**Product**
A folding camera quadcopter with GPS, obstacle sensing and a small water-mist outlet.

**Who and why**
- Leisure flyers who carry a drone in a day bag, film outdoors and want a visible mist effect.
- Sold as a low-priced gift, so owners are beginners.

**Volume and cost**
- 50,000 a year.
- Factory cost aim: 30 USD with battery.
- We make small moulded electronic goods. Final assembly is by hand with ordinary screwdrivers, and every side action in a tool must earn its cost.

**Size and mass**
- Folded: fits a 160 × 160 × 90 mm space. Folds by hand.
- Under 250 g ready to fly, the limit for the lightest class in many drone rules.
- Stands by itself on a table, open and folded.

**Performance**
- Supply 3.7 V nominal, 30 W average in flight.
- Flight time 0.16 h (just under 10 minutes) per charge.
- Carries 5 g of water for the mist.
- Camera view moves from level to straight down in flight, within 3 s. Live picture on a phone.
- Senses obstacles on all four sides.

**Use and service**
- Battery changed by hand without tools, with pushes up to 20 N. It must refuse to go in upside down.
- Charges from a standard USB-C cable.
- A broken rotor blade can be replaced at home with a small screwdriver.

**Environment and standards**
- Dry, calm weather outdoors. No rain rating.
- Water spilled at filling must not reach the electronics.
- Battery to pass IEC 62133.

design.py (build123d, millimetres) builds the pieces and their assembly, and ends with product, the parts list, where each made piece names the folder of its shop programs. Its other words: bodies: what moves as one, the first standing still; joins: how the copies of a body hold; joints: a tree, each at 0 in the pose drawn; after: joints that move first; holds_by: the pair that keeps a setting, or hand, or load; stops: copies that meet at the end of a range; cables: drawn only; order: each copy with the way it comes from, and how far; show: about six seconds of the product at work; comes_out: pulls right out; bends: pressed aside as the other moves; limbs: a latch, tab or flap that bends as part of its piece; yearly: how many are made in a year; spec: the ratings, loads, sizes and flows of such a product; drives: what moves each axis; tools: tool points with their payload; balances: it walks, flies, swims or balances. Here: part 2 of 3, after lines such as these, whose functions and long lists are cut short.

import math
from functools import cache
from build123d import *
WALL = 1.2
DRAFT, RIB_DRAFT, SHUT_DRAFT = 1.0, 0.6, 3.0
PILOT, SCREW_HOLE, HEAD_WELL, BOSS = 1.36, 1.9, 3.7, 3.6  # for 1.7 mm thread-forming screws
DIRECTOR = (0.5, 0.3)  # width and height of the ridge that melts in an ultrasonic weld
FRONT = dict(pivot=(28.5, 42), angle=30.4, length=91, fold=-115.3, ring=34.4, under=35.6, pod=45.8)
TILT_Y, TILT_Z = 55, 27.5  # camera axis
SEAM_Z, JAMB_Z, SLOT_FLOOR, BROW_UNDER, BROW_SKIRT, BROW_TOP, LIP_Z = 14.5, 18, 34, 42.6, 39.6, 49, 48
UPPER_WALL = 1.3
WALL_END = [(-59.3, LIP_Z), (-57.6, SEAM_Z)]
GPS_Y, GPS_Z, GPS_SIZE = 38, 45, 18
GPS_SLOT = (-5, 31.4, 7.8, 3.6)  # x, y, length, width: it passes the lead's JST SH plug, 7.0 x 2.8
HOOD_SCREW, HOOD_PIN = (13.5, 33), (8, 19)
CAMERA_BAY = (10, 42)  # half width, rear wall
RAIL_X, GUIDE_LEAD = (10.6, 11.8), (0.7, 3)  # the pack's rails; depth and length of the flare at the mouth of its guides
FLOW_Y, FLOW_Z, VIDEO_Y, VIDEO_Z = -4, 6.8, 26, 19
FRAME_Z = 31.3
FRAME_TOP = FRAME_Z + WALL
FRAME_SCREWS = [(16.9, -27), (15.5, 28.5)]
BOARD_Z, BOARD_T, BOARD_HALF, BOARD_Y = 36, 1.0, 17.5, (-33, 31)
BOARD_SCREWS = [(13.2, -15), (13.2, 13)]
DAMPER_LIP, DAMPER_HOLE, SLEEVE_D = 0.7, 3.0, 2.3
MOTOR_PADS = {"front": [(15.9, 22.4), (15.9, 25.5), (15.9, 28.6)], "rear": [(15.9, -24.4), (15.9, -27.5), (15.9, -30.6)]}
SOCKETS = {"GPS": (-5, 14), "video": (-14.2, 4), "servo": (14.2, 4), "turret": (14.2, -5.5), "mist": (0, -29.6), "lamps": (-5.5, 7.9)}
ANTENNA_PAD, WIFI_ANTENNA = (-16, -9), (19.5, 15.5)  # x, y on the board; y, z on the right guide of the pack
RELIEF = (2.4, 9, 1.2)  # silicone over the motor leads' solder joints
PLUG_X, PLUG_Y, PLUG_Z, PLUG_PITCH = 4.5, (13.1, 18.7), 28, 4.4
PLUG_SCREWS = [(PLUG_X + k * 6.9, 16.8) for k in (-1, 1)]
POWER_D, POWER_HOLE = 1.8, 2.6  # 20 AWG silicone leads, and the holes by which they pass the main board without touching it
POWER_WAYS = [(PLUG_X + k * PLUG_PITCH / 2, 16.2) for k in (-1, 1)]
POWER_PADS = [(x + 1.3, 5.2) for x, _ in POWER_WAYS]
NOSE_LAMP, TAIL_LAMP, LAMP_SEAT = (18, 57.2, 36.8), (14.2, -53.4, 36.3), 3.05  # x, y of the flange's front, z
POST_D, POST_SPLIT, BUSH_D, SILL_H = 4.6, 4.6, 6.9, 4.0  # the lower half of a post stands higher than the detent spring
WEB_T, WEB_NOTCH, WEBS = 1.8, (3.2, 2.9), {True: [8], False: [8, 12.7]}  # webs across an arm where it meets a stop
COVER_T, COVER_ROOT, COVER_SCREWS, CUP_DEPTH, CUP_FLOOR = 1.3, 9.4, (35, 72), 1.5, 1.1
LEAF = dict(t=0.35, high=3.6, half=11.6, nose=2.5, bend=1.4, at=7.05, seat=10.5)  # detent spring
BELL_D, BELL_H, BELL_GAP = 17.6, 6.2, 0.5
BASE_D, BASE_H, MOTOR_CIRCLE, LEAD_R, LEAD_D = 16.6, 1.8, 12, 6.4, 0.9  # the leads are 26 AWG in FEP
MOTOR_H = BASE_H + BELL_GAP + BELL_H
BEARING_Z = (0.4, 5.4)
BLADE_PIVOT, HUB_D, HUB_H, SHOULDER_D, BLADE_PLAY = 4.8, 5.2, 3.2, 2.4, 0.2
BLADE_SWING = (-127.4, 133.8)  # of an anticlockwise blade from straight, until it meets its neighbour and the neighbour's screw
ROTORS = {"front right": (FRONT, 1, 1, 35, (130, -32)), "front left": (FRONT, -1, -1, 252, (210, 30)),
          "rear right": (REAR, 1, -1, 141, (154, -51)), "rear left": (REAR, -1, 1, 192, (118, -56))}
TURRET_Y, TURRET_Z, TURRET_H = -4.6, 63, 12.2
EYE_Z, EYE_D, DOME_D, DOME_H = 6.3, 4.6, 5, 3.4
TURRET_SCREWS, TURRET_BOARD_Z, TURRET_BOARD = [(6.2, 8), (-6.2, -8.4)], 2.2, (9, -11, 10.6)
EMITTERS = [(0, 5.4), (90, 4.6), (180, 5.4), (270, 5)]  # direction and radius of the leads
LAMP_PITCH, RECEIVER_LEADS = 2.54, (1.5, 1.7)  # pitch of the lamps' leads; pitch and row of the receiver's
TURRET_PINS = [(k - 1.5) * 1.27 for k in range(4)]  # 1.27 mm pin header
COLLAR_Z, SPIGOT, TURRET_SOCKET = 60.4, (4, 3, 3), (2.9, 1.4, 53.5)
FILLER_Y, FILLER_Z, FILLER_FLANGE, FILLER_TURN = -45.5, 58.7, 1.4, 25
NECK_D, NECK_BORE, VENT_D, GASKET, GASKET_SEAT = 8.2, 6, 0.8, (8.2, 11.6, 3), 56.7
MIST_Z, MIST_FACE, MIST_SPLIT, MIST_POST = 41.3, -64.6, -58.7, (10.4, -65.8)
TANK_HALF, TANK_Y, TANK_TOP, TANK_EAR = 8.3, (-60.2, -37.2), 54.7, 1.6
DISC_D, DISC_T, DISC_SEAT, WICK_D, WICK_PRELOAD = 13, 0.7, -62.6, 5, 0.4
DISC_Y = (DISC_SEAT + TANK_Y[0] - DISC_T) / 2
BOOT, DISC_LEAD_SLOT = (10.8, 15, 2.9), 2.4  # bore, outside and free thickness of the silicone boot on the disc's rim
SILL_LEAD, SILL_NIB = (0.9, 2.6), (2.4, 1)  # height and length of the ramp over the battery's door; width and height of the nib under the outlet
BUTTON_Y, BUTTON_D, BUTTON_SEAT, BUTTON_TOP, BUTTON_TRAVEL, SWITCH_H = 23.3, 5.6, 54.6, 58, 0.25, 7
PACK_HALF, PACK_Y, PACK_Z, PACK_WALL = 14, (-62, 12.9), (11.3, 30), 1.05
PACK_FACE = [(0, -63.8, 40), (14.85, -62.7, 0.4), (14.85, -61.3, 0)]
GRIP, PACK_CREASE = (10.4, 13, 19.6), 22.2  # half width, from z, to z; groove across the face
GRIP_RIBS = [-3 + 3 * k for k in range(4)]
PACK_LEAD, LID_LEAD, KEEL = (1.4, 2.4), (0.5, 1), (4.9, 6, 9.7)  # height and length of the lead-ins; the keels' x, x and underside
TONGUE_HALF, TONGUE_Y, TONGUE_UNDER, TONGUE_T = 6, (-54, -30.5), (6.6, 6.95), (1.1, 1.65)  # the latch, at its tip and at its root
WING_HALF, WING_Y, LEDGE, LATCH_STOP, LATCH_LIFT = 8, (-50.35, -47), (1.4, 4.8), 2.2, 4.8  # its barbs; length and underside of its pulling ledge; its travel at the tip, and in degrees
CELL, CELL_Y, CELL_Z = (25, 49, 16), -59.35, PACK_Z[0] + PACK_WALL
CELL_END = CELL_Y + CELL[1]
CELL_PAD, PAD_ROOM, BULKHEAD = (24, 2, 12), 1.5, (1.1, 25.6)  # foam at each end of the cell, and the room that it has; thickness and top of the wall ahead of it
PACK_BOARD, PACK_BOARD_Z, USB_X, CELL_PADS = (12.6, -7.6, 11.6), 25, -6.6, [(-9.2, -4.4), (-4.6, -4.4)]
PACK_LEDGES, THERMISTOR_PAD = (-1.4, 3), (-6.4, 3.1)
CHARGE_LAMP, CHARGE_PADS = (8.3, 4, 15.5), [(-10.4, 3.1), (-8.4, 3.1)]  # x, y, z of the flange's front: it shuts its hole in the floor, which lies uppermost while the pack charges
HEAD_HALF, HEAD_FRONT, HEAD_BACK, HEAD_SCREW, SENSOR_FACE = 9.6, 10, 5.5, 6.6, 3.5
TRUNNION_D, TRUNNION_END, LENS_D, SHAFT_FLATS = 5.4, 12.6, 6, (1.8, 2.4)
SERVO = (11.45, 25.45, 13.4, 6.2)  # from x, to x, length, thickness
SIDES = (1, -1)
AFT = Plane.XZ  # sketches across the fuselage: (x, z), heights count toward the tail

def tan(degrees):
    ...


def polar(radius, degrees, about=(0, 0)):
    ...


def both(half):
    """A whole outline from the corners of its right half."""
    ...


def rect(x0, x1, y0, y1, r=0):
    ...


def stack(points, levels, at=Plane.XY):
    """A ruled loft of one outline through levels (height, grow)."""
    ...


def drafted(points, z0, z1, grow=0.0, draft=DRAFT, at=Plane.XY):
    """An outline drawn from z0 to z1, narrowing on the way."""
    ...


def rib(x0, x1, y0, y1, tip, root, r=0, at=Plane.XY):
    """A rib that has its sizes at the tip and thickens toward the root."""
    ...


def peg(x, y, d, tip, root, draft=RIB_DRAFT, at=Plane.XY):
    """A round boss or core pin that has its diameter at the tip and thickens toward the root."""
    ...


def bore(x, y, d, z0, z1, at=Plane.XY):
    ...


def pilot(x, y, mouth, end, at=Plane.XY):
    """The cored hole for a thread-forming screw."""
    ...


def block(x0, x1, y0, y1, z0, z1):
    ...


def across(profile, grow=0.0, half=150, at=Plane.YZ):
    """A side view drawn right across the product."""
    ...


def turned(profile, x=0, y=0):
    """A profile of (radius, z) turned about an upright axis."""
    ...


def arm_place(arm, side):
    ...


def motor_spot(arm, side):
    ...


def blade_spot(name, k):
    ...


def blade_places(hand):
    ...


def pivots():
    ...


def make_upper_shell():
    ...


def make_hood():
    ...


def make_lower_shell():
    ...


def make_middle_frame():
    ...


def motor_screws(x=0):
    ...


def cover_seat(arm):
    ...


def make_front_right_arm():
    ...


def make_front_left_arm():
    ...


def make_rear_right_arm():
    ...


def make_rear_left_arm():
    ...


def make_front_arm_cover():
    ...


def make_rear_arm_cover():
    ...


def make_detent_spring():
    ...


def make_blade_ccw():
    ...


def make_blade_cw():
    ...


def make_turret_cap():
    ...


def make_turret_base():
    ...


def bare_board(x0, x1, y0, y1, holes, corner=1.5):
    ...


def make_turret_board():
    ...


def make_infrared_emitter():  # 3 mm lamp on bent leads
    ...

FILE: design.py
def make_infrared_receiver():
    top = TURRET_H + DOME_H - TURRET_BOARD_Z - BOARD_T
    with BuildPart() as receiver:
        add(turned([(0, top - 7), (2.9, top - 7), (2.9, top - 6), (DOME_D / 2, top - 6), (DOME_D / 2, top, 2.3), (0, top)]))
        add([block(x - 0.25, x + 0.25, RECEIVER_LEADS[1] - 0.25, RECEIVER_LEADS[1] + 0.25, 0, top - 6.5) for x in (-RECEIVER_LEADS[0], 0, RECEIVER_LEADS[0])])
    return receiver.part


def make_turret_plug():
    down = TURRET_Z + TURRET_BOARD_Z - COLLAR_Z + SPIGOT[2]
    with BuildPart() as plug:
        Box(5.2, 2.2, down - 0.2, align=(Align.CENTER, Align.CENTER, Align.MAX))
        add([bore(x, 0, 0.4, -1, -down - 2.5) for x in TURRET_PINS])
    return plug.part


def make_turret_socket():
    with BuildPart() as socket:
        Box(2 * TURRET_SOCKET[0] - 0.06, 2 * TURRET_SOCKET[1] - 0.06, COLLAR_Z - SPIGOT[2] - TURRET_SOCKET[2], align=(Align.CENTER, Align.CENTER, Align.MIN))
        add([bore(x, 0, 0.4, 1, 5) for x in TURRET_PINS], mode=Mode.SUBTRACT)
    return socket.part


# ---- mist unit
TANK_SECTION = rect(-TANK_HALF, TANK_HALF, FRAME_TOP, TANK_TOP, 2.4)
TANK_SPLIT = TANK_Y[0] + TANK_EAR


def tank_room():
    return drafted(TANK_SECTION, -TANK_Y[0] - 1.5, -TANK_Y[1] - 2, -1.6, -RIB_DRAFT, AFT)


def filler_bore():
    return peg(0, FILLER_Y, NECK_BORE - 0.12, TANK_TOP - 3, 62)


def make_tank():
    with BuildPart() as tank:
        add(drafted(TANK_SECTION, -TANK_SPLIT, -TANK_Y[1], draft=RIB_DRAFT, at=AFT))
        add([drafted(plan, -TANK_Y[0], -TANK_SPLIT, draft=0, at=AFT) for plan in (TANK_SECTION, rect(-MIST_POST[0] - 2, MIST_POST[0] + 2, MIST_Z - 3, MIST_Z + 3, 1.5))])
        add(peg(0, FILLER_Y, NECK_D - 0.1, FILLER_Z - 0.2, TANK_TOP - 0.8))
        add(tank_room(), mode=Mode.SUBTRACT)
        add(filler_bore(), mode=Mode.SUBTRACT)
        add([bore(0, MIST_Z, WICK_D, -TANK_Y[0] + 1, -TANK_Y[0] - 3, AFT), *(bore(s * MIST_POST[0], MIST_Z, SCREW_HOLE, -TANK_Y[0] + 1, -TANK_SPLIT, AFT) for s in SIDES)], mode=Mode.SUBTRACT)
    return tank.part


def director(points, middle, foot, way, at):
    """The energy director of an ultrasonic weld: a ridge all round an outline, middle inside it, that points along way."""
    wide, high = DIRECTOR
    flank = lambda k, more: stack(points, [(foot - way * (0.2 + more), -middle + k * wide / 2), (foot, -middle + k * wide / 2), (foot + way * high, -middle + k * 0.05)], at)
    return flank(1, 0) - flank(-1, 0.1)


def make_tank_lid():
    with BuildPart() as lid:
        add(drafted(TANK_SECTION, -TANK_Y[1], -TANK_Y[1] - WALL, -0.23, 0, AFT))
        add(drafted(TANK_SECTION, -TANK_Y[1], -TANK_Y[1] + 1, -1.45, 5, AFT) - drafted(TANK_SECTION, -TANK_Y[1], -TANK_Y[1] + 2, -2.6, 0, AFT))
        add(director(TANK_SECTION, 0.75, -TANK_Y[1], 1, AFT))
    return lid.part


def mist_pockets():
    """What the mist block's back takes: the tank's end, the disc in its boot, the two screws and the disc's leads."""
    half = MIST_POST[0] + 2.6
    return [drafted(rect(-half, half, FRAME_TOP - 0.1, 60), -TANK_Y[0], 50, draft=-SHUT_DRAFT, at=AFT), bore(0, MIST_Z, BOOT[1] + 0.5, -DISC_SEAT, 55, AFT),
            block(-DISC_LEAD_SLOT / 2, DISC_LEAD_SLOT / 2, DISC_SEAT, -55, MIST_Z, 56), *(pilot(s * MIST_POST[0], MIST_Z, -TANK_Y[0], 0.1 - MIST_FACE, AFT) for s in SIDES)]


def shell_end():
    """The side walls of the upper shell end here, with 0.15 of play."""
    (y0, z0), (y1, z1) = WALL_END
    return across([(y0 - 0.15, z0), (y1 - 0.15, z1), (-40, z1), (-40, 60), (y0 - 0.15, 60)])


def make_mist_block():
    sill, head, leg_x = FRAME_Z - 0.1, LIP_Z - 0.15, PACK_HALF + 1.15
    face = both([(leg_x, sill), (leg_x, JAMB_Z), (20.1, JAMB_Z), (19.6, head), (8.5, head), (8.5, LIP_Z + 2.3)])
    x, y = MIST_POST
    plan = both([(x - 1.9, MIST_FACE, 0), (x - 1.5, y, 1), (x + 1.6, y, 1.2), (x + 2.2, -63.6, 0), (20.6, -60, 0), (20.6, -50, 0)])
    with BuildPart() as outlet:
        add([drafted(face, -MIST_SPLIT, 68, draft=RIB_DRAFT, at=AFT), drafted(face, -MIST_SPLIT, 57, draft=RIB_DRAFT, at=AFT)])
        add(drafted(plan, FRAME_TOP + 0.2, 55, draft=0) + drafted(both([(0, -66.2, 20), (x + 2, y + 0.4, 2), (20.6, -60.2, 0), (20.6, -50, 0)]), sill - 0.2, FRAME_TOP + 0.2, draft=0)
            + drafted(both([(leg_x - 1, -63.2), (20.6, -59.7), (20.6, -50)]), 10, sill - 0.2, draft=0), mode=Mode.INTERSECT)
        add(rib(-SILL_NIB[0] / 2, SILL_NIB[0] / 2, FRAME_TOP - 0.2, FRAME_TOP + 0.2 + SILL_NIB[1], 65.8, 64, 0.5, AFT))
        high, long = SILL_LEAD
        add(across([(-66.2 + long, sill - 0.01), (-66.2 - long, sill + 2 * high), (-66.2 - long, sill - 0.01)], half=leg_x - 0.3), mode=Mode.SUBTRACT)
        add(shell_end(), mode=Mode.SUBTRACT)
        add([drafted(rect(s * (x + 2.5), s * 18.3, FRAME_TOP + 0.6, head - 1.4, 0.8), 56, 68, draft=-DRAFT, at=AFT) for s in SIDES], mode=Mode.SUBTRACT)
        add(mist_pockets(), mode=Mode.SUBTRACT)
        dish = [(0, 1), (7.6, 1), (7.2, -0.35), (5.6, -0.35), (5.2, -0.7), (2.3, -1.05), (2.3, -4), (0, -4)]
        add(Plane((0, MIST_FACE, MIST_Z), x_dir=(1, 0, 0), z_dir=(0, -1, 0)) * turned(dish), mode=Mode.SUBTRACT)
    return outlet.part


def make_mist_disc():
    with BuildPart() as disc:
        add(turned([(0, 0.25), (2.2, 0.25), (2.2, 0), (DISC_D / 2, 0), (DISC_D / 2, DISC_T), (0, DISC_T)]))
    return disc.part


def make_mist_boot():  # grips the rim only, so that both faces of the disc swing free; the dry lip is notched for the leads
    inner, outer, thick = BOOT
    lip = (thick - DISC_T) / 2
    with BuildPart() as boot:
        add(turned([(inner / 2, -lip), (outer / 2, -lip), (outer / 2, DISC_T + lip), (inner / 2, DISC_T + lip), (inner / 2, DISC_T), (DISC_D / 2, DISC_T), (DISC_D / 2, 0), (inner / 2, 0)]))
        add(block(-DISC_LEAD_SLOT / 2, DISC_LEAD_SLOT / 2, 0, -outer, -lip, 0), mode=Mode.SUBTRACT)
    return boot.part


def make_wick():  # longer than its room, so that it presses on the mesh
    tip = DISC_Y + DISC_T - WICK_PRELOAD
    with BuildPart() as wick:
        with BuildLine(Plane.YZ) as path:
            FilletPolyline((tip, MIST_Z), (FILLER_Y - 6, MIST_Z), (FILLER_Y, FRAME_TOP + 5.2), (TANK_Y[1], FRAME_TOP + 5.2), radius=6)
        with BuildSketch(Plane((0, tip, MIST_Z), z_dir=(0, 1, 0))):
            Circle(WICK_D / 2)
        sweep(path=path.line)
    return wick.part


def make_filler_cap():
    r, roof = NECK_BORE / 2 - 0.1, TANK_TOP - 1.7 - FILLER_Z
    plug = [(1.6, 0.9), (1.8, roof - 1.4), (r - 0.3, roof - 1.4), (r + 0.4, roof - 0.5), (r + 0.4, roof - 0.25), (r, roof + 0.1),  # barb under the tank's roof
            (r, -3), (r + 0.35, -2.5), (r + 0.35, -2), (r, -1.5), (r, 0)]  # sealing ring
    with BuildPart() as cap:
        add(turned([(0, 0.9), *plug, (6, 0), (6.1, FILLER_FLANGE), (5.2, FILLER_FLANGE + 0.5), (4.7, 3.4, 0.5), (3.5, 3.4), (3.2, 2.5), (0, 2.5)]))
        add(drafted(rect(-7.5, 7.5, -2.1, 2.1, 1.6), FILLER_FLANGE, 2.9, draft=5) - bore(0, 0, 8, 0, 5))
        add(bore(0, 0, VENT_D, 0, 3), mode=Mode.SUBTRACT)  # air comes in as the water goes; too fine for water to run out
    return cap.part


def make_neck_gasket():  # keeps spilt water out of the fuselage
    inner, outer, thick = GASKET
    with BuildPart() as gasket:
        add(turned([(inner / 2, 0), (outer / 2, 0), (outer / 2, thick), (inner / 2, thick)]))
    return gasket.part


def make_power_button():
    stem = BOARD_Z + BOARD_T + SWITCH_H
    with BuildPart() as button:
        add(turned([(0, stem), (1.35, stem), (1.5, BUTTON_SEAT - 1), (BUTTON_D / 2 + 1, BUTTON_SEAT - 1), (BUTTON_D / 2 + 1, BUTTON_SEAT), (BUTTON_D / 2, BUTTON_SEAT),
                    (BUTTON_D / 2 - 0.08, BUTTON_TOP - 0.2, 0.6), (0, BUTTON_TOP)]))
    return button.part


def make_switch_body():  # 6 x 6 tactile switch
    with BuildPart() as body:
        Box(6, 6, 3.5, align=(Align.CENTER, Align.CENTER, Align.MIN))
        add(bore(0, 0, 3.6, 1, 4), mode=Mode.SUBTRACT)
    return body.part


def make_switch_stem():
    with BuildPart() as stem:
        add(bore(0, 0, 3.5, 1 + BUTTON_TRAVEL, SWITCH_H))
    return stem.part


# ---- battery
PACK_PLAN = rect(-PACK_HALF, PACK_HALF, *PACK_Y, 1.4)
PACK_TOP = PACK_Z[1] + 1


def pack_lead_in(grow=0.0):
    """What the ramp under the pack's nose takes away."""
    (high, long), y, z = PACK_LEAD, PACK_Y[1], PACK_Z[0]
    return across([(y - 1.5 * long, z - high / 2), (y + long / 2, z + 1.5 * high), (y + long / 2, z - high / 2)], grow)


def pack_room():
    return drafted(PACK_PLAN, PACK_TOP + 1, PACK_Z[0] + PACK_WALL, 0.02 - PACK_WALL, RIB_DRAFT) - pack_lead_in(PACK_WALL)


def tongue_at(y, top=False):
    """The point (y, z) on the latch tongue's underside or top."""
    tip, root = (z + t * top for z, t in zip(TONGUE_UNDER, TONGUE_T))
    return (y, tip + (root - tip) * (y - TONGUE_Y[0]) / (TONGUE_Y[1] - TONGUE_Y[0]))


def latch():
    """A tongue under the closed floor: a finger lifts its two barbs over the catches, and draws the pack out by its ledge."""
    (tip, root), floor, (long, low) = TONGUE_Y, PACK_Z[0], LEDGE
    side = [tongue_at(root + 0.5, True), tongue_at(tip, True), (tip + 0.1, low), (tip + long, low), tongue_at(tip + long + 0.05), tongue_at(root + 0.5)]
    barbs = [*(tongue_at(y) for y in WING_Y), *(tongue_at(y, True) for y in WING_Y[::-1])]
    keel = [(root + 0.5, TONGUE_UNDER[1]), (root + 2.5, TONGUE_UNDER[1]), (root + 12, KEEL[2]), (PACK_Y[1] - 3.5, KEEL[2]), (PACK_Y[1] - 3.5, floor + 0.3), (root + 0.5, floor + 0.3)]
    stop, heel = tongue_at(tip, True)[1] + LATCH_STOP, TONGUE_UNDER[1] - 0.1
    return [across(side, half=TONGUE_HALF), across(barbs, half=WING_HALF), rib(-KEEL[1], KEEL[1], root, root + 1.5, heel, floor + 0.3),
            *(across(keel) & rib(s * KEEL[0], s * KEEL[1], root, 20, heel, floor + 1) for s in SIDES),  # the keels also refuse a pack that is offered upside down
            rib(-0.5, 0.5, stop, floor + 0.3, -tip, -root - 0.5, at=AFT),  # the tongue's stop
            rib(0.7 - RAIL_X[0], RAIL_X[0] - 0.7, floor + 0.03, floor + 0.5, -PACK_Y[0], -root - 0.5, at=AFT)]  # draft for the mould's slide


def pack_ports():
    """Openings for the USB-C receptacle (shell 8.94 x 3.26) and the blade socket."""
    return [drafted(rect(x - 4.7, x + 4.7, PACK_Y[1] - 1.3, PACK_Y[1] + 2), PACK_BOARD_Z + BOARD_T - 0.2, PACK_TOP, draft=-SHUT_DRAFT) for x in (USB_X, PLUG_X)]


def make_battery_case():
    floor, (half, z0, z1) = PACK_Z[0], GRIP
    with BuildPart() as case:
        add(drafted(PACK_PLAN, PACK_Z[1], floor, draft=RIB_DRAFT))
        add(drafted(both(PACK_FACE), PACK_TOP, floor, draft=RIB_DRAFT))
        add([pack_room(), pack_lead_in()], mode=Mode.SUBTRACT)
        add(pack_ports(), mode=Mode.SUBTRACT)
        raised = [drafted(rect(-half + 1.2, -half + 4.6, z0 + 1.3, z1 - 1.3, 0.5), 62, 62.95, draft=5, at=AFT), *(drafted(rect(x - 0.4, x + 0.4, z0 + 1.3, z1 - 1.3), 62, 62.8, draft=5, at=AFT) for x in GRIP_RIBS)]
        add(drafted(rect(-half, half, z0, z1, 1.2), 62.5, 66, draft=-10, at=AFT) - raised, mode=Mode.SUBTRACT)
        add(across([(-66, PACK_CREASE - 0.4), (-66, PACK_CREASE + 0.4), (-60, PACK_CREASE + 0.25), (-60, PACK_CREASE - 0.25)], half=13) - drafted(both(PACK_FACE), PACK_TOP, floor, -0.3, RIB_DRAFT) - block(-20, 20, -62.2, 0, 0, 40), mode=Mode.SUBTRACT)
        wall, (thick, top) = CELL_END + PAD_ROOM, BULKHEAD
        add(rib(0.8 - PACK_HALF, PACK_HALF - 0.8, wall, wall + thick, top, floor + 0.5))  # takes most of the cell's end in a crash
        for s in SIDES:  # its gussets, and the seats of the board
            add(across([(wall + 0.5, floor + 0.5), (wall + 0.5, top - 3), (wall + 2, top - 3), (wall + 10, floor + 0.5)]) & rib(s * 3.8, s * 4.8, wall, wall + 12, top, floor))
            add([rib(s * (PACK_BOARD[0] - 1), s * (PACK_HALF - 0.7), y - 0.5, y + 0.5, PACK_BOARD_Z, floor + 0.5) for y in PACK_LEDGES])
        add(latch())
        x, y, z = CHARGE_LAMP
        add(peg(x, y, LAMP_SEAT + 2, z, floor + 0.5))
        add(peg(x, y, LAMP_SEAT, floor, z + 1), mode=Mode.SUBTRACT)
    return case.part


def make_battery_lid():
    with BuildPart() as lid:
        add(drafted(rect(-PACK_HALF, PACK_HALF, PACK_FACE[-1][1] + 0.1, PACK_Y[1], 1.4), PACK_Z[1], PACK_TOP, draft=0))
        (high, long), (wide, ridge), x = LID_LEAD, DIRECTOR, PACK_HALF - PACK_WALL / 2
        add(across([(PACK_Y[1] - 2 * long, PACK_TOP + high), (PACK_Y[1], PACK_TOP - high), (PACK_Y[1], PACK_TOP + high)]), mode=Mode.SUBTRACT)
        for s in SIDES:
            add(stack(rect(s * (x - wide / 2), s * (x + wide / 2), PACK_Y[0] + 2.5, PACK_Y[1] - 1.5), [(PACK_Z[1], 0), (PACK_Z[1] - ridge, 0.05 - wide / 2)]))  # energy director
            add(block(s * (PACK_HALF - PACK_WALL - 1.3), s * (PACK_HALF - PACK_WALL - 0.1), CELL_Y + 2, CELL_Y + CELL[1] - 2, CELL_Z + CELL[2] + 0.1, PACK_Z[1] + 0.3))
            add(rib(s * (PACK_BOARD[0] - 1), s * (PACK_BOARD[0] + 0.15), PACK_LEDGES[0] - 0.5, PACK_LEDGES[1] + 0.5, PACK_BOARD_Z + BOARD_T, PACK_Z[1] + 0.3))
    return lid.part


def make_cell():
    with BuildPart() as cell:
        Box(*CELL, align=(Align.CENTER, Align.MIN, Align.MIN))
        fillet(cell.edges().filter_by(Axis.Y), 1.5)
    return cell.part


def make_cell_pad():
    with BuildPart() as pad:
        Box(*CELL_PAD, align=(Align.CENTER, Align.CENTER, Align.MIN))
    return pad.part


def make_battery_board():
    return bare_board(-PACK_BOARD[0], PACK_BOARD[0], *PACK_BOARD[1:], [], 1)


def plug_blades():
    return [block(x - 0.3, x + 0.3, PACK_Y[1] - 4.4, PLUG_Y[0] + 1, PLUG_Z - 1.2, PLUG_Z + 1.2) for x in (PLUG_X - PLUG_PITCH / 2, PLUG_X + PLUG_PITCH / 2)]


def make_battery_socket():
    with BuildPart() as socket:
        add(block(PLUG_X - 4.5, PLUG_X + 4.5, PACK_Y[1] - 6.5, PACK_Y[1], PACK_BOARD_Z + BOARD_T, PACK_Z[1] - 0.2))
        add(plug_blades(), mode=Mode.SUBTRACT)
    return socket.part


def make_battery_plug():
    with BuildPart() as plug:
        (left, y), (right, _) = PLUG_SCREWS
        add([block(PLUG_X - 5, PLUG_X + 5, *PLUG_Y, PLUG_Z - 2.4, FRAME_Z), block(left - 1.9, right + 1.9, y - 1.9, PLUG_Y[1], FRAME_Z - 4.5, FRAME_Z)])
        add([bore(x, y, PILOT, PLUG_Z - 3, FRAME_Z) for x, y in PLUG_SCREWS], mode=Mode.SUBTRACT)
        add(plug_blades())
    return plug.part


# ---- boards and modules
def make_main_board():
    return bare_board(-BOARD_HALF, BOARD_HALF, *BOARD_Y, [*((s * x, y, DAMPER_HOLE) for x, y in BOARD_SCREWS for s in SIDES), *((x, y, POWER_HOLE) for x, y in POWER_WAYS)], 1)


def make_board_damper():
    r, t = DAMPER_HOLE / 2, BOARD_T
    with BuildPart() as damper:
        add(turned([(SLEEVE_D / 2, -DAMPER_LIP), (2.2, -DAMPER_LIP), (2.2, 0), (r, 0), (r, t), (2.2, t), (2.2, t + DAMPER_LIP), (SLEEVE_D / 2, t + DAMPER_LIP)]))
    return damper.part


def make_damper_sleeve():  # the board screw tightens on it, not on the rubber
    with BuildPart() as sleeve:
        add(turned(rect(0.9, SLEEVE_D / 2, -DAMPER_LIP, BOARD_T + DAMPER_LIP)))
    return sleeve.part


def make_strain_relief():
    wide, long, high = RELIEF
    with BuildPart() as bead:
        with BuildSketch():
            SlotOverall(long, wide, rotation=90)
            with Locations(*((0, y - MOTOR_PADS["front"][1][1]) for _, y in MOTOR_PADS["front"])):
                Circle(LEAD_D / 2, mode=Mode.SUBTRACT)
        extrude(amount=high)
    return bead.part


def make_status_lamp():  # LED 3
    with BuildPart() as lamp:
        add(turned([(0, 0), (1.9, 0), (1.9, 1), (1.5, 1), (1.5, 5.15, 1.45), (0, 5.15)]))
        add([block(x - 0.25, x + 0.25, -0.25, 0.25, -4, 0) for x in (-LAMP_PITCH / 2, LAMP_PITCH / 2)])
    return lamp.part


def make_wifi_antenna():
    with BuildPart() as antenna:
        Box(3, 12, 0.3, align=(Align.CENTER, Align.CENTER, Align.MAX))
    return antenna.part


def make_gps_module():
    with BuildPart() as module:
        with BuildSketch():
            RectangleRounded(GPS_SIZE, GPS_SIZE, 0.8)
        extrude(amount=2.2)
        with BuildSketch(Plane.XY.offset(2.2)):
            RectangleRounded(15, 15, 1.5)
        extrude(amount=4)
        add(bore(0, -1.2, 1.8, 6, 6.5))
    return module.part


def make_video_module():
    with BuildPart() as module:
        with BuildSketch():
            RectangleRounded(22, 20, 1)
        extrude(amount=1)
        add([block(-5, 6, -5, 5, 1, 3), block(-10, -6.5, 2, 9, 1, 3.5), block(-10, -6.5, -9, -2, 1, 3.5), block(-3, 4, 6.5, 9.5, 1, 3.5), bore(8.5, -7.5, 2, 1, 2.3)])
    return module.part


def make_flow_camera():
    with BuildPart() as module:
        Box(8.5, 8.5, 3, align=(Align.CENTER, Align.CENTER, Align.MIN))
        add(bore(0, 0, 4.2, 0.5, -1.5))
    return module.part


# ---- camera head, about its axis
HEAD_SECTION = rect(-HEAD_HALF, HEAD_HALF, -HEAD_HALF, HEAD_HALF, 3.5)


def head_skin(way, grow=0.0):
    """Front (way 1) or back half; a negative grow gives the room inside."""
    deep, round_ = (HEAD_FRONT, 2.4) if way > 0 else (HEAD_BACK, 1.2)
    levels = [(grow, grow), (deep - round_ + 0.4 * grow, grow - 0.15), (deep - 0.3 * round_ + 0.8 * grow, 0.8 * grow - 0.15 - 0.3 * round_), (deep + grow, 0.4 * grow - 0.15 - round_)]
    return stack(HEAD_SECTION, [(-way * y, g) for y, g in levels], AFT)


def head_cutouts():
    """The cable's bore in the trunnion, and the socket for the servo's two-flat shaft."""
    thick, wide = SHAFT_FLATS
    return [bore(0, 0, 2.6, -TRUNNION_END, 2 - HEAD_HALF, Plane.YZ), block(HEAD_HALF - 3.6, HEAD_HALF + 0.01, -thick / 2, thick / 2, -wide / 2, wide / 2)]


def camera_half(way):
    deep = HEAD_FRONT if way > 0 else HEAD_BACK
    with BuildPart() as half:
        add(head_skin(way))
        add(head_skin(way, -WALL), mode=Mode.SUBTRACT)
        add(bore(0, 0, TRUNNION_D, -TRUNNION_END, 0.6 - HEAD_HALF, Plane.YZ) & block(-20, 0, 0, way * 5, -5, 5))
        add(rib(HEAD_HALF - 3.4, HEAD_HALF - 0.7, -2.3, 2.3, 0, -way * deep, at=AFT) & head_skin(way, -WALL / 2))
        add(head_cutouts(), mode=Mode.SUBTRACT)
        for s in SIDES:
            add(rib(-BOSS / 2, BOSS / 2, s * (HEAD_SCREW - BOSS / 2), s * (HEAD_HALF + 2), 0, -way * deep, 1.6, AFT) & head_skin(way, -WALL / 2))
            add(pilot(0, s * HEAD_SCREW, 0, -5.4, AFT) if way > 0 else peg(0, s * HEAD_SCREW, SCREW_HOLE, deep + 1, -1, at=AFT), mode=Mode.SUBTRACT)
        if way > 0:
            add([peg(0, 0, LENS_D + 2.2, -SENSOR_FACE, 0.6 - deep, at=AFT), peg(0, 0, LENS_D + 3, -deep - 1, 0.3 - deep, 20, AFT)])
            add(peg(0, 0, LENS_D + 0.05, -deep - 2, 0, at=AFT), mode=Mode.SUBTRACT)
    return half.part


def make_camera_front():
    return camera_half(1)


def make_camera_back():
    return camera_half(-1)


def make_camera_module():
    with BuildPart() as module:
        add([block(-4.25, 4.25, -1, SENSOR_FACE, -4.25, 4.25), bore(0, 0, LENS_D, -SENSOR_FACE, -HEAD_FRONT - 0.6, AFT)])
        add(peg(0, 0, 2, -HEAD_FRONT, -HEAD_FRONT - 0.7, 55, AFT), mode=Mode.SUBTRACT)
    return module.part


def make_servo_case():
    x0, x1, long, thick = SERVO
    with BuildPart() as case:
        add([block(x0, x1, thick / 2 - long, thick / 2, -thick / 2, thick / 2), bore(0, 0, TRUNNION_D, CAMERA_BAY[0] + 0.1, x0, Plane.YZ)])
        add(bore(0, 0, 3.1, CAMERA_BAY[0], x0 + 4, Plane.YZ), mode=Mode.SUBTRACT)
    return case.part


def make_servo_output():
    thick, wide = SHAFT_FLATS
    with BuildPart() as shaft:
        add([bore(0, 0, 3, HEAD_HALF, SERVO[0] + 4, Plane.YZ), block(HEAD_HALF - 3.3, HEAD_HALF, -thick / 2, thick / 2, -wide / 2, wide / 2)])
    return shaft.part


# ---- 1503 outrunner, from the underside of its base
def make_motor_base():
    with BuildPart() as base:
        add(turned([(1.5, 0), (BASE_D / 2, 0), (BASE_D / 2, BASE_H), (2.1, BASE_H), (2.1, BEARING_Z[1] + 1), (1.5, BEARING_Z[1] + 1), (1.5, BEARING_Z[1]), (1.2, BEARING_Z[1]), (1.2, BEARING_Z[0] + 1), (1.5, BEARING_Z[0] + 1)]))
        with BuildSketch():
            with Locations(*motor_screws()):
                Circle(0.8)
            with Locations((-LEAD_R, 0)):
                SlotOverall(4, 2, rotation=90)
        extrude(amount=BASE_H, mode=Mode.SUBTRACT)
    return base.part


def make_motor_stator():  # nine wound teeth
    with BuildPart() as stator:
        with BuildSketch(Plane.XY.offset(2.9)):
            Circle(7.5)
            Circle(6.9, mode=Mode.SUBTRACT)
            with PolarLocations(7.2, 9, 20):
                Rectangle(2, 1, mode=Mode.SUBTRACT)
            with PolarLocations(5, 9):
                Rectangle(4.2, 1.2)
            Circle(3.2)
            Circle(2.1, mode=Mode.SUBTRACT)
        extrude(amount=3)
        coil = drafted(rect(-1.2, 1.2, 2.3, 6.4, 0.8), 3.7, 6.6, draft=0, at=Plane.YZ)
        add([coil.rotate(Axis.Z, 40 * k) for k in range(9)])
    return stator.part


def make_motor_bearing():  # 681: 1 x 3 x 1
    with BuildPart() as bearing:
        add(turned([(0.5, 0), (1.5, 0), (1.5, 1), (0.5, 1)]))
    return bearing.part


def make_motor_bell():
    r, skirt, roof = BELL_D / 2, BASE_H + BELL_GAP, MOTOR_H - 1.6
    with BuildPart() as bell:
        add(turned([(0, -0.7), (0.5, -0.7), (0.5, BEARING_Z[1] + 1), (0.9, BEARING_Z[1] + 1), (0.9, roof), (r - 0.4, roof), (r - 0.4, skirt), (r, skirt), (r, MOTOR_H - 0.9), (r - 0.9, MOTOR_H), (0, MOTOR_H)]))
        add([drafted([(*polar(rr, a + k), 0.6) for rr, k in ((3.4, 0), (8.3, -19), (8.3, 19))], roof, MOTOR_H + 1, draft=0) for a in (45, 90, 135, 225, 270, 315)], mode=Mode.SUBTRACT)
        add([bore(s * BLADE_PIVOT, 0, 1.6, roof, MOTOR_H) for s in SIDES], mode=Mode.SUBTRACT)
    return bell.part


def make_motor_magnets():  # twelve poles on their carrier ring
    r = BELL_D / 2 - 0.4
    with BuildPart() as ring:
        with BuildSketch(Plane.XY.offset(2.6)):
            Circle(r)
            Circle(7.7, mode=Mode.SUBTRACT)
            with PolarLocations(7.7, 12):
                Rectangle(1, 0.6, mode=Mode.SUBTRACT)
        extrude(amount=3.7)
    return ring.part


def make_motor_clip():
    with BuildPart() as clip:
        add(turned([(0.5, 0), (1.1, 0), (1.1, 0.3), (0.5, 0.3)]))
    return clip.part


# ---- screws, from the face under the head
def screw(d, length, point, head_d, head_h, shoulder=()):
    with BuildPart() as part:
        add(turned([(0, -length), (d / 2 - point[0], -length), (d / 2, point[1] - length), *(shoulder or [(d / 2, 0)]), (head_d / 2, 0), (head_d / 2, head_h, head_h / 2), (0, head_h)]))
        add([drafted(rect(-w, w, -h, h), head_h + 0.01, head_h * 0.35, draft=8) for w, h in ((0.95, 0.22), (0.22, 0.95))], mode=Mode.SUBTRACT)
    return part.part


def make_tapping_screw(length):
    return screw(1.7, length, (0.7, 1.36), 3.2, 1.4)


def make_motor_screw():
    return screw(1.6, 3, (0.2, 0.2), 3.2, 1.3)


BLADE_GRIP = HUB_H + BLADE_PLAY


def make_blade_screw():
    return screw(1.6, BLADE_GRIP + 1.6, (0.15, 0.15), 4.2, 1.1, [(0.8, -BLADE_GRIP), (SHOULDER_D / 2, -BLADE_GRIP), (SHOULDER_D / 2, 0)])


# ---- places
CORNERS = list(ROTORS)
TURRET = Location((0, TURRET_Y, TURRET_Z))
TURRET_DECK = TURRET * Location((0, 0, TURRET_BOARD_Z + BOARD_T))
HEAD = Location((0, TILT_Y, TILT_Z))
SWITCH = Location((0, BUTTON_Y, BOARD_Z + BOARD_T))
FROM_BELOW, FROM_FRONT, FROM_BEHIND = (180, 0, 0), (-90, 0, 0), (90, 0, 0)
BOARD_SPOTS = [(s * x, y) for x, y in BOARD_SCREWS for s in SIDES]
RELIEF_SPOTS = [(s * pads[1][0], pads[1][1]) for pads in MOTOR_PADS.values() for s in SIDES]
ARMS = [arm_place(arm, side) for arm, side, *_ in ROTORS.values()]
MOTORS = [place * Location((arm["length"], 0, arm["pod"] - arm["ring"] - BASE_H)) for place, (arm, *_) in zip(ARMS, ROTORS.values())]
BELLS = [Location((*motor_spot(arm, side), arm["pod"] - BASE_H), (0, 0, turn)) for arm, side, _, turn, _ in ROTORS.values()]
SPRINGS = [Location((x - math.copysign(LEAF["at"], x), y, z + 0.2), (0, 0, 0 if x > 0 else 180)) for x, y, z in pivots()]
MOTOR_SCREW_PLACES = [motor * Location((x, y, -WALL), FROM_BELOW) for motor in MOTORS for x, y in motor_screws()]
SHORT_SCREW_PLACES = [*(place * Location((s, 0, cover_seat(r[0])), FROM_BELOW) for place, r in zip(ARMS, ROTORS.values()) for s in COVER_SCREWS),
                      *(Location((s * HOOD_SCREW[0], HOOD_SCREW[1], BROW_TOP - UPPER_WALL), FROM_BELOW) for s in SIDES),
                      *(Location((s * MIST_POST[0], TANK_SPLIT, MIST_Z), FROM_FRONT) for s in SIDES),
                      *(Location((s * x, y, FRAME_TOP)) for x, y in FRAME_SCREWS for s in SIDES),
                      *(Location((x, y, FRAME_TOP)) for x, y in PLUG_SCREWS)]
NOSE_LAMPS = [Location((s * NOSE_LAMP[0], NOSE_LAMP[1] - 1, NOSE_LAMP[2]), FROM_FRONT) for s in SIDES]
TAIL_LAMPS = [Location((s * TAIL_LAMP[0], TAIL_LAMP[1] + 1, TAIL_LAMP[2]), FROM_BEHIND) for s in SIDES]
ANTENNA_X = PACK_HALF + 0.25 - (JAMB_Z - 0.5 - WIFI_ANTENNA[1]) * tan(RIB_DRAFT)
BOARD_SCREW_PLACES = [Location((x, y, BOARD_Z + BOARD_T + DAMPER_LIP)) for x, y in BOARD_SPOTS]
LONG_SCREW_PLACES = [*(Location((x, y, z - 1.3), FROM_BELOW) for x, y, z in pivots()),
                     *(TURRET * Location((x, y, 0), FROM_BELOW) for x, y in TURRET_SCREWS),
                     *(HEAD * Location((0, -HEAD_BACK, s * HEAD_SCREW), FROM_BEHIND) for s in SIDES)]

# ---- cables
def lead(number, k):
    """One of a motor's three leads: through the pod's floor, along the beam, round the bush, out of the ring's window and in a loop to its pad."""
    name = CORNERS[number]
    arm, side = ROTORS[name][:2]
    front, x, base, body = arm is FRONT, arm["length"], arm["pod"] - arm["ring"] - BASE_H, name + " arm"
    low, high, run, lane = SILL_H + 0.47 + (LEAD_D - 0.07) * k, cover_seat(arm) + CUP_FLOOR + 0.7 + LEAD_D * k, cover_seat(arm) + 1.9, 2.6
    leave, r, under = 150 if front else 140, BUSH_D / 2 + 0.6, WEB_NOTCH[1] - 0.55
    along = [((x - LEAD_R, LEAD_D * (k - 1), base + 0.3), (0, 0, -1)), ((x - LEAD_R, LEAD_D * (k - 1), base - 0.6), (0, 0, -1)), ((x - LEAD_R - 3.6, LEAD_D * (k - 1) + 0.2, run), (-1, 0.12, 0)),
             ((COVER_SCREWS[1] + 0.5, lane, high), (-1, 0, 0)), ((COVER_SCREWS[0] - 2, lane, high), (-1, 0, 0)), 
             *(((s, LEAD_D * (k - 1), under), (-1, 0, 0)) for s in (WEBS[False][1] + 1.5, WEBS[False][0] - 0.9)),
             ((*polar(r, 50), low - 2), (*polar(1, 142), 0.45)), ((*polar(r, leave - 20), low), (*polar(1, leave + 70), 0))]
    flip = lambda v: Vector(v[0], side * v[1], v[2])
    turn = Location((0, 0, 0), ARMS[number].orientation)
    points = [[body, tuple((ARMS[number] * Location(flip(p))).position), tuple((turn * Location(flip(d))).position)] for p, d in along]
    (px, py), z = MOTOR_PADS["front" if front else "rear"][k], arm["ring"] + low
    if front:
        loop = [((21.5, 42.5, z + 0.5), (-1, 0.3, 0.1)), ((17, 49, z + 1), (-1, 0.1, 0)), ((14.2, 45, z + 1.5), (0, -1, 0.1)), ((15.5 + 0.4 * k, 35, 42.6 - 0.9 * k), (0, -1, 0.1)),
                ((px, py + 2.9, 40.9 + 0.8 * (2 - k)), (0, -1, -0.2))]
    else:
        loop = [((18.2, -42 - 1.2 * k, z + 3.0), (-0.5, 0, 1)), ((17.4, -42 - 1.2 * k, 30), (0, 0, 1)), ((16.4, py - 4.5, 43 - 0.9 * k), (0, 1, 0.1))]
    return points + [["frame", (side * p[0], *p[1:]), (side * d[0], *d[1:])] for p, d in [*loop, *(((px, py, BOARD_Z + BOARD_T + up), (0, 0, -1)) for up in (RELIEF[2], 0))]]


def cable(d, colour, *points, body="frame"):
    return {"d": d, "finish": colour + " rubber", "through": [[body, *p] if len(p) == 2 else list(p) for p in points]}


def socket(name, aside=0):
    """The last stretch of a cable, down into its JST SH plug on the main board."""
    x, y = SOCKETS[name]
    return [((x, y + aside, BOARD_Z + BOARD_T + up), (0, 0, -1)) for up in (3, 0)]


def lamp_lead(side, k, nose):
    """One of a status lamp's two leads, to the lamps' socket."""
    (x, y, z), aside, (sx, sy) = NOSE_LAMP if nose else TAIL_LAMP, 0.3 * k, SOCKETS["lamps"]
    if nose:
        way = [((x + k * LAMP_PITCH / 2, y - 5, z), (0, -1, 0)), ((16.5 + aside, 44, 34.6), (-0.3, -1, 0)), ((14.2 + aside, 36.5, 35.2), (-0.2, -1, 0.5)), ((13.3 + aside, 30, 39.4), (0, -1, 0.1)), ((12 + aside, 19, 40.3), (-0.3, -1, 0.1))]
        last = [((8.5, 11.2 - aside, 41.2), (-1, -0.3, 0)), ((0, 10 - aside, 42.3), (-1, -0.3, 0.2))] if side > 0 else [((-9.5 - aside, 11.5, 42.5), (0.6, -1, 0.3))]
    else:
        way = [((x + k * LAMP_PITCH / 2, y + 5, z), (0, 1, 0)), ((13 + aside, -40, 41), (-0.1, 1, 0.6)), ((12 + aside, -25, 45), (-0.1, 1, 0))]
        last = [((2 + aside, -6, 45), (-0.5, 1, 0)), ((sx + 2 + aside, sy - 4, 44.5), (-0.3, 1, 0))] if side > 0 else [((sx - 2 - aside, sy - 4, 44.5), (0.3, 1, 0))]
    pin = -2 if k > 0 else 2 * (not nose) - (side > 0)  # the anodes share a pin
    return cable(0.5, "red" if k > 0 else "black", *(((side * p[0], *p[1:]), (side * d[0], *d[1:])) for p, d in way), *last, *(((sx + pin, sy, BOARD_Z + BOARD_T + up), (0, 0, -1)) for up in (3, 0)))


PACK_DECK = PACK_BOARD_Z + BOARD_T
SERVO_WAY = [((15, TILT_Y + SERVO[3] / 2 - SERVO[2], TILT_Z), (0, -1, 0)), ((13.4, 39.5, TILT_Z), (-0.7, -0.7, 0)), ((7.5, 35.6, 31), (-0.4, -0.1, 1)), ((7.5, 35.4, 37.5), (0.1, -0.1, 1)),
             ((10.5, 30, 41.8), (0.3, -1, 0)), ((12.6, 18, 43.5), (0, -1, 0.1)), ((14.2, 8.5, 44.4), (0, -1, 0)), *socket("servo")]
CABLES = [*({"d": LEAD_D, "finish": colour + " rubber", "through": lead(n, k)} for n in range(4) for k, colour in enumerate(("red", "black", "yellow"))),
          *(cable(d, colour, ((x + 5.5, CELL_END + d / 2, PACK_DECK + POWER_D / 2 + up), (-1, 0, 0)), ((x, y, PACK_DECK + d / 2), (0, 1, -up / 4)), body="battery")  # 20 AWG, and the thermistor's lead; soldered from above
            for (x, y), d, up, colour in zip([*CELL_PADS, THERMISTOR_PAD], (POWER_D, POWER_D, 0.6), (0, 0, 1.3), ("black", "red", "white"))),
          # The charge lamp's leads are soldered while the board is still out of the case
          *(cable(0.5, colour, ((CHARGE_LAMP[0] - k * LAMP_PITCH / 2, CHARGE_LAMP[1], CHARGE_LAMP[2] + 5), (0, 0, 1)), ((4 - k / 2, 5 - k / 2, 23), (-1, 0.2, 0)), ((-4.5, 6.5 - k / 2, 14.5), (-1, 0, 0)),
                  ((x, y, 21), (0, -0.1, 1)), ((x, y, PACK_BOARD_Z), (0, 0, 1)), body="battery") for k, (x, y), colour in zip(SIDES, CHARGE_PADS, ("red", "black"))),
          *(cable(POWER_D, colour, ((x, y, FRAME_Z), (0, 0, 1)), ((x, y, BOARD_Z + BOARD_T + 0.2), (0, 0, 1)), (((x + px) / 2, (y + py) / 2, BOARD_Z + BOARD_T + 0.2 + (y - py) / 2), (px - x, py - y, 0)),
                  ((px, py, BOARD_Z + BOARD_T), (0, 0, -1))) for (x, y), (px, py), colour in zip(POWER_WAYS, POWER_PADS, ("red", "black"))),
          *(lamp_lead(side, k, nose) for nose in (True, False) for side in SIDES for k in SIDES),
          # The GPS and turret leads lie in loops under the back, so that the upper shell can lie beside the body while they are plugged in
          cable(1.1, "white", ((*GPS_SLOT[:2], GPS_Z), (0, 0, -1)), ((-5.5, 27.2, 40.8), (0, -1, 0)), ((-7, 16, 45.3), (-0.2, -1, 0.2)), ((-10.5, 2, 50), (-0.1, -1, 0.2)), ((-11.5, -18, 52), (0, -1, 0)),
                ((-6.5, -24, 50.5), (1, 0, -0.3)), ((-2, -18, 48.5), (0, 1, -0.1)), ((-4, 8.5, 46.5), (-0.1, 1, -0.1)), *socket("GPS")),
          cable(1.1, "grey", ((-8.2, VIDEO_Y + 5.5, VIDEO_Z + 3.5), (0, 0, 1)), ((-7, 35.5, 31), (0, 0.2, 1)), ((-8, 35.6, 37), (-0.2, 0, 1)), ((-11, 30, 41.8), (-0.3, -1, 0)), ((-12.6, 18, 43.5), (0, -1, 0.1)),
                ((-14.2, 8.5, 44.4), (0, -1, 0)), *socket("video")),
          *(cable(0.55, colour, *(((x + aside, y, z), way) for (x, y, z), way in SERVO_WAY)) for aside, colour in ((-0.7, "brown"), (0, "red"), (0.7, "orange"))),
          *(cable(0.55, colour, ((x, TURRET_Y, TURRET_SOCKET[2]), (0, 0, -1)), ((0.5 * x, TURRET_Y + 4.5, 49.8), (0, 1, 0)), ((4.5, 8 - 0.5 * x, 50.5), (1, 0, 0.2)), ((8.5 - 0.5 * x, 2, 52.5), (0, -1, 0.1)),
                  ((3 - 0.5 * x, -26, 53.5), (0, -1, 0)), ((7.5, -31.5 - 0.5 * x, 52.5), (1, 0, -0.2)), ((12.5 + 0.5 * x, -26, 50.5), (0, 1, -0.2)), ((13.5 + 0.5 * x, -12, 47), (0.1, 1, -0.3)),
                  *socket("turret", -x / 1.27))
            for x, colour in zip(TURRET_PINS, ("red", "black", "yellow", "white"))),
          *(cable(0.6, colour, ((x, DISC_Y - 0.3, MIST_Z + 4.4), (0, 0, 1)), ((x, DISC_Y - 0.4, MIST_Z + BOOT[1] / 2 + 0.5), (0, 0, 1)), ((x * 3, -61, 54.2), (x, 0.3, 0.6)), ((x * 9, -58, 55.3), (x, 0.6, 0)),
                  ((x * 18, -51, 53), (0, 1, -0.6)), ((x * 18, -37, 49), (0, 1, -0.2)), ((x, SOCKETS["mist"][1], 41), (0, 0, -1)), ((x, SOCKETS["mist"][1], BOARD_Z + BOARD_T), (0, 0, -1))) for x, colour in ((0.55, "red"), (-0.55, "black"))),
          cable(1.2, "black", ("camera", (-4.25, TILT_Y, TILT_Z), (-1, 0, 0)), ("camera", (-TRUNNION_END, TILT_Y, TILT_Z), (-1, 0, 0)), ((-19, 49, TILT_Z), (0, -1, 0)), ((-14, 39.5, TILT_Z), (0.8, -0.6, 0)),
                ((-4, 35.6, TILT_Z), (1, -0.2, -0.1)), ((0.5, VIDEO_Y + 8, VIDEO_Z + 3.5), (0, 0, -1))),
          cable(1.0, "black", ((0, FLOW_Y + 4.25, FLOW_Z + 1.5), (0, 1, 0)), ((0, 10.5, 9), (0, 1, 0.1)), ((-1, 14.6, 15), (0, 0, 1)), ((-2, 14.8, 21), (-0.1, 0.1, 1)), ((-5.5, 17.8, 25.8), (-0.7, 0.7, 0)), ((-8.2, VIDEO_Y - 5.5, VIDEO_Z + 3.5), (0, 0, -1))),
          cable(0.8, "grey", ((9.5, VIDEO_Y - 7.5, VIDEO_Z + 1.8), (1, 0, 0)), ((12.8, VIDEO_Y - 7, VIDEO_Z - 0.8), (0.2, 0.3, -1)), ((ANTENNA_X - 0.7, WIFI_ANTENNA[0] + 4, WIFI_ANTENNA[1]), (0, 1, 0))),
          cable(0.6, "white", ((*ANTENNA_PAD, BOARD_Z + BOARD_T), (0, 0, 1)), ((ANTENNA_PAD[0], ANTENNA_PAD[1] - 6, 46), (0, -1, 0.2)), ((ANTENNA_PAD[0] + 1, ANTENNA_PAD[1] - 24, 47.5), (0, -1, 0)))]

if __name__ == "__main__":
    front_cover, rear_cover, spring, blade_ccw, blade_cw = make_front_arm_cover(), make_rear_arm_cover(), make_detent_spring(), make_blade_ccw(), make_blade_cw()
    base, stator, bearing, bell, magnets, clip = make_motor_base(), make_motor_stator(), make_motor_bearing(), make_motor_bell(), make_motor_magnets(), make_motor_clip()
    screw_5, screw_6, screw_10, motor_screw, blade_screw = *(make_tapping_screw(n) for n in (5, 6, 10)), make_motor_screw(), make_blade_screw()
    damper, sleeve, relief, emitter = make_board_damper(), make_damper_sleeve(), make_strain_relief(), make_infrared_emitter()
    lamp, cell_pad = make_status_lamp(), make_cell_pad()
    assembly = Compound(children=[
        Location() * make_lower_shell(),  # Lower shell-1
        Location() * make_upper_shell(),  # Upper shell-1
        Location() * make_hood(),  # Hood-1
        Location() * make_middle_frame(),  # Middle frame-1
        ARMS[0] * make_front_right_arm(),  # Front right arm-1
        ARMS[1] * make_front_left_arm(),  # Front left arm-1
        ARMS[2] * make_rear_right_arm(),  # Rear right arm-1
        ARMS[3] * make_rear_left_arm(),  # Rear left arm-1
        *[place * front_cover for place in ARMS[:2]],  # Front arm cover
        *[place * rear_cover for place in ARMS[2:]],  # Rear arm cover
        *[place * spring for place in SPRINGS],  # Detent spring
        *[place * base for place in MOTORS],  # Motor base
        *[place * stator for place in MOTORS],  # Motor stator
        *[place * Location((0, 0, z)) * bearing for place in MOTORS for z in BEARING_Z],  # Motor bearing
        *[place * bell for place in BELLS],  # Motor bell
        *[place * magnets for place in BELLS],  # Motor magnets
        *[place * clip for place in BELLS],  # Motor clip
        *[place * motor_screw for place in MOTOR_SCREW_PLACES],  # Motor screw
        *[place * blade_ccw for place in blade_places(1)],  # Propeller blade CCW
        *[place * blade_cw for place in blade_places(-1)],  # Propeller blade CW
        *[Location(blade_spot(name, k)) * Location((0, 0, BLADE_GRIP)) * blade_screw for name in CORNERS for k in (0, 1)],  # Blade screw
        Location((0, 0, BOARD_Z)) * make_main_board(),  # Main board-1
        *[Location((x, y, BOARD_Z)) * damper for x, y in BOARD_SPOTS],  # Board damper
        *[Location((x, y, BOARD_Z)) * sleeve for x, y in BOARD_SPOTS],  # Damper sleeve
        *[Location((x, y, BOARD_Z + BOARD_T)) * relief for x, y in RELIEF_SPOTS],  # Strain relief
        Location() * make_battery_plug(),  # Battery plug-1
        *[place * lamp for place in NOSE_LAMPS],  # Nose lamp
        *[place * lamp for place in TAIL_LAMPS],  # Tail lamp
        SWITCH * make_switch_body(),  # Power switch-1
        SWITCH * make_switch_stem(),  # Switch stem-1
        Location((0, BUTTON_Y, 0)) * make_power_button(),  # Power button-1
        Location((0, GPS_Y, GPS_Z)) * make_gps_module(),  # GPS module-1
        Location((0, VIDEO_Y, VIDEO_Z)) * make_video_module(),  # Video module-1
        Location((ANTENNA_X, *WIFI_ANTENNA), (0, 90 + RIB_DRAFT, 0)) * make_wifi_antenna(),  # Wi-Fi antenna-1
        Location((0, FLOW_Y, FLOW_Z)) * make_flow_camera(),  # Flow camera-1
        HEAD * make_camera_front(),  # Camera front-1
        HEAD * make_camera_back(),  # Camera back-1
        HEAD * make_camera_module(),  # Camera module-1
        HEAD * make_servo_case(),  # Tilt servo-1
        HEAD * make_servo_output(),  # Servo output-1
        TURRET * make_turret_cap(),  # Turret cap-1
        TURRET * make_turret_base(),  # Turret base-1
        TURRET * Location((0, 0, TURRET_BOARD_Z)) * make_turret_board(),  # Turret board-1
        *[TURRET_DECK * Location((*polar(r, a), 0), (0, 0, a)) * emitter for a, r in EMITTERS],  # Infrared emitter
        TURRET_DECK * make_infrared_receiver(),  # Infrared receiver-1
        TURRET * Location((0, 0, TURRET_BOARD_Z)) * make_turret_plug(),  # Turret plug-1
        Location((0, TURRET_Y, TURRET_SOCKET[2])) * make_turret_socket(),  # Turret socket-1
        Location() * make_tank(),  # Tank-1
        Location() * make_tank_lid(),  # Tank lid-1
        Location() * make_mist_block(),  # Mist block-1
        Location((0, DISC_Y, MIST_Z), FROM_FRONT) * make_mist_disc(),  # Mist disc-1
        Location((0, DISC_Y, MIST_Z), FROM_FRONT) * make_mist_boot(),  # Mist boot-1
        Location((0, FILLER_Y, (TANK_TOP + GASKET_SEAT - GASKET[2]) / 2)) * make_neck_gasket(),  # Neck gasket-1
        Location() * make_wick(),  # Wick-1
        Location((0, FILLER_Y, FILLER_Z), (0, 0, FILLER_TURN)) * make_filler_cap(),  # Filler cap-1
        Location() * make_battery_case(),  # Battery case-1
        Location() * make_battery_lid(),  # Battery lid-1
        Location((0, CELL_Y, CELL_Z)) * make_cell(),  # Cell-1
        *[Location((0, y, CELL_Z + 1)) * cell_pad for y in (CELL_Y - PAD_ROOM / 2, CELL_END + PAD_ROOM / 2)],  # Cell pad
        Location((0, 0, PACK_BOARD_Z)) * make_battery_board(),  # Battery board-1
        Location() * make_battery_socket(),  # Battery socket-1
        Location((*CHARGE_LAMP[:2], CHARGE_LAMP[2] + 1), FROM_BELOW) * lamp,  # Charge lamp-1
        *[place * screw_5 for place in SHORT_SCREW_PLACES],  # Short screw
        *[place * screw_6 for place in BOARD_SCREW_PLACES],  # Board screw
        *[place * screw_10 for place in LONG_SCREW_PLACES],  # Long screw
    ])


def copies(piece, first, count=1):
    return [f"{piece}-{first + k}" for k in range(count)]


def made(name, material, finish, **more):
    return {name: {"folder": name.lower().replace(" ", "_"), "material": material, "finish": finish, **more}}


def bought(name, what, finish, material, grams, **more):
    return {name: {"bought": what, "finish": finish, "material": material, "grams": grams, **more}}


def tapped(spots, z0, z1):
    return [{"male": False, "d": 1.6, "pitch": 0.35, "from": [x, y, z0], "to": [x, y, z1]} for x, y in spots]


def put(names, way=None, travel=30):
    return {"put": [names] if isinstance(names, str) else names, **({"from": way, "travel": travel} if way else {})}


def arm_copy(n):
    return CORNERS[n].capitalize() + " arm-1"


def cover_copy(n):
    return f"{'Front' if n < 2 else 'Rear'} arm cover-{n % 2 + 1}"


def blade_copy(n, k):
    return f"Propeller blade {'CCW' if ROTORS[CORNERS[n]][2] > 0 else 'CW'}-{2 * (n // 2) + k + 1}"


def motor_fixed(n):
    return [f"Motor base-{n + 1}", f"Motor stator-{n + 1}", *copies("Motor bearing", 2 * n + 1, 2)]


def motor_turning(n):
    return [f"Motor {part}-{n + 1}" for part in ("bell", "magnets", "clip")]


def wrapped(degrees):
    return (degrees + 180) % 360 - 180


def straight(name, k):
    """The joint value at which a blade points straight out from its motor."""
    turn, drawn = ROTORS[name][3:]
    return -wrapped(drawn[k] - turn - 180 * k)


def blade_ends(name, k):
    return [round(straight(name, k) + ROTORS[name][2] * swing, 1) for swing in BLADE_SWING]


def blades_set(name, rotor=0, offsets=(0, 0)):
    """Joint values that turn a rotor and set each blade so many degrees off straight."""
    return {name + " rotor": rotor, **{f"{name} blade {k + 1}": straight(name, k) + offsets[k] for k in (0, 1)}}


def stowed(name):
    """Both blades laid back along their arm, clear of the body."""
    arm, side, _, turn, _ = ROTORS[name]
    inward = arm["angle"] + 180 + (0 if arm is FRONT else STOW_SPLAY)
    return blades_set(name, wrapped((inward if side > 0 else 180 - inward) - 90 - turn), (90, -90))


def folded(name):
    return {name + " fold": ROTORS[name][0]["fold"] * ROTORS[name][1]}


def spun(turns):
    return {key: value for name, r in ROTORS.items() for key, value in blades_set(name, 360 * turns * r[2]).items()}


STOW_SPLAY, SHOW_TURNS = 26, 4
UP, DOWN, FORE, BACK = [0, 0, 1], [0, 0, -1], [0, 1, 0], [0, -1, 0]
GREY, PALE, BLACK = "#c9cac8 plastic", "#e4e4e2 plastic", "#1e1e20 plastic"
MOTOR = "brushless outrunner motor 1503, 3400 rpm/V, 0.26 ohm, 3.7 V, 4 A"
RED_LAMP = "red LED 3 mm 10 mA 0.02 W, on leads"
ATOMISER = "piezo mesh atomiser 13 mm in its silicone boot, 110 kHz, 1.5 W"
SERVO_UNIT, SWITCH_UNIT = "micro servo 1.7 g, 3.7 V, with potentiometer", "tactile switch 6x6x7, 50 mA"
STOW = {key: value + (360 * SHOW_TURNS * ROTORS[name][2] if key.endswith("rotor") else 0) for name in CORNERS for key, value in stowed(name).items()}
LAMPS = [*copies("Nose lamp", 1, 2), *copies("Tail lamp", 1, 2)]
PACK = ["Battery case-1", "Battery lid-1", "Cell-1", *copies("Cell pad", 1, 2), "Battery board-1", "Battery socket-1", "Charge lamp-1"]

product = {
    "name": "Smartfy foldable camera quadcopter drone",
    "yearly": 50000,
    "pieces": {
        **{key: value for name in ("Lower shell", "Upper shell", "Hood", "Middle frame", "Front right arm", "Front left arm", "Rear right arm", "Rear left arm", "Front arm cover", "Rear arm cover",
                                   "Battery case", "Battery lid") for key, value in made(name, "ABS", GREY).items()},
        **{key: value for name in ("Turret cap", "Turret base", "Power button", "Camera front", "Camera back") for key, value in made(name, "ABS", BLACK).items()},
        **{key: value for name in ("Tank", "Tank lid", "Mist block") for key, value in made(name, "ABS", PALE).items()},
        **made("Propeller blade CCW", "PA6", "#333336 plastic"), **made("Propeller blade CW", "PA6", "#333336 plastic"),
        **made("Filler cap", "rubber EPDM", "black rubber"),
        **made("Detent spring", "stainless spring steel 17-7PH", "stainless steel", flexible=True),  # strip in condition C, hardened to CH900 after stamping
        **made("Main board", "FR4", "green"), **made("Turret board", "FR4", "black"), **made("Battery board", "FR4", "green"),
        **bought("Motor base", MOTOR, "black anodised aluminium", "aluminium", 1.1, threads=tapped(motor_screws(), 0, BASE_H)),
        **bought("Motor stator", MOTOR, "copper", "copper", 3.2),
        **bought("Motor bearing", MOTOR, "steel", "steel", 0.04),
        **bought("Motor bell", MOTOR, "stainless steel", "steel", 2.5, threads=tapped([(s * BLADE_PIVOT, 0) for s in SIDES], MOTOR_H, MOTOR_H - 1.6)),
        **bought("Motor magnets", MOTOR, "blackened steel", "neodymium", 0.9),
        **bought("Motor clip", MOTOR, "brass", "brass", 0.01),
        **bought("Tilt servo", SERVO_UNIT, "dark blue plastic", "PC", 1.6), **bought("Servo output", SERVO_UNIT, "white plastic", "acetal", 0.1),
        **bought("Power switch", SWITCH_UNIT, "black plastic", "PA6", 0.2), **bought("Switch stem", SWITCH_UNIT, "black plastic", "PA6", 0.06),
        **bought("Cell", "lithium polymer pouch cell 3.7 V 1.8 Ah 15C with thermistor", "aluminium", "lithium polymer", 37),
        **bought("Cell pad", "self-adhesive EVA foam pad 24x12x2", "black foam", "foam", 0.06),
        **bought("Battery plug", "blade connector 2 pin 20 A, panel plug with two ears, on 20 AWG leads", "black plastic", "PA6", 1.1),
        **bought("Battery socket", "blade connector 2 pin 20 A, socket", "black plastic", "PA6", 0.5),
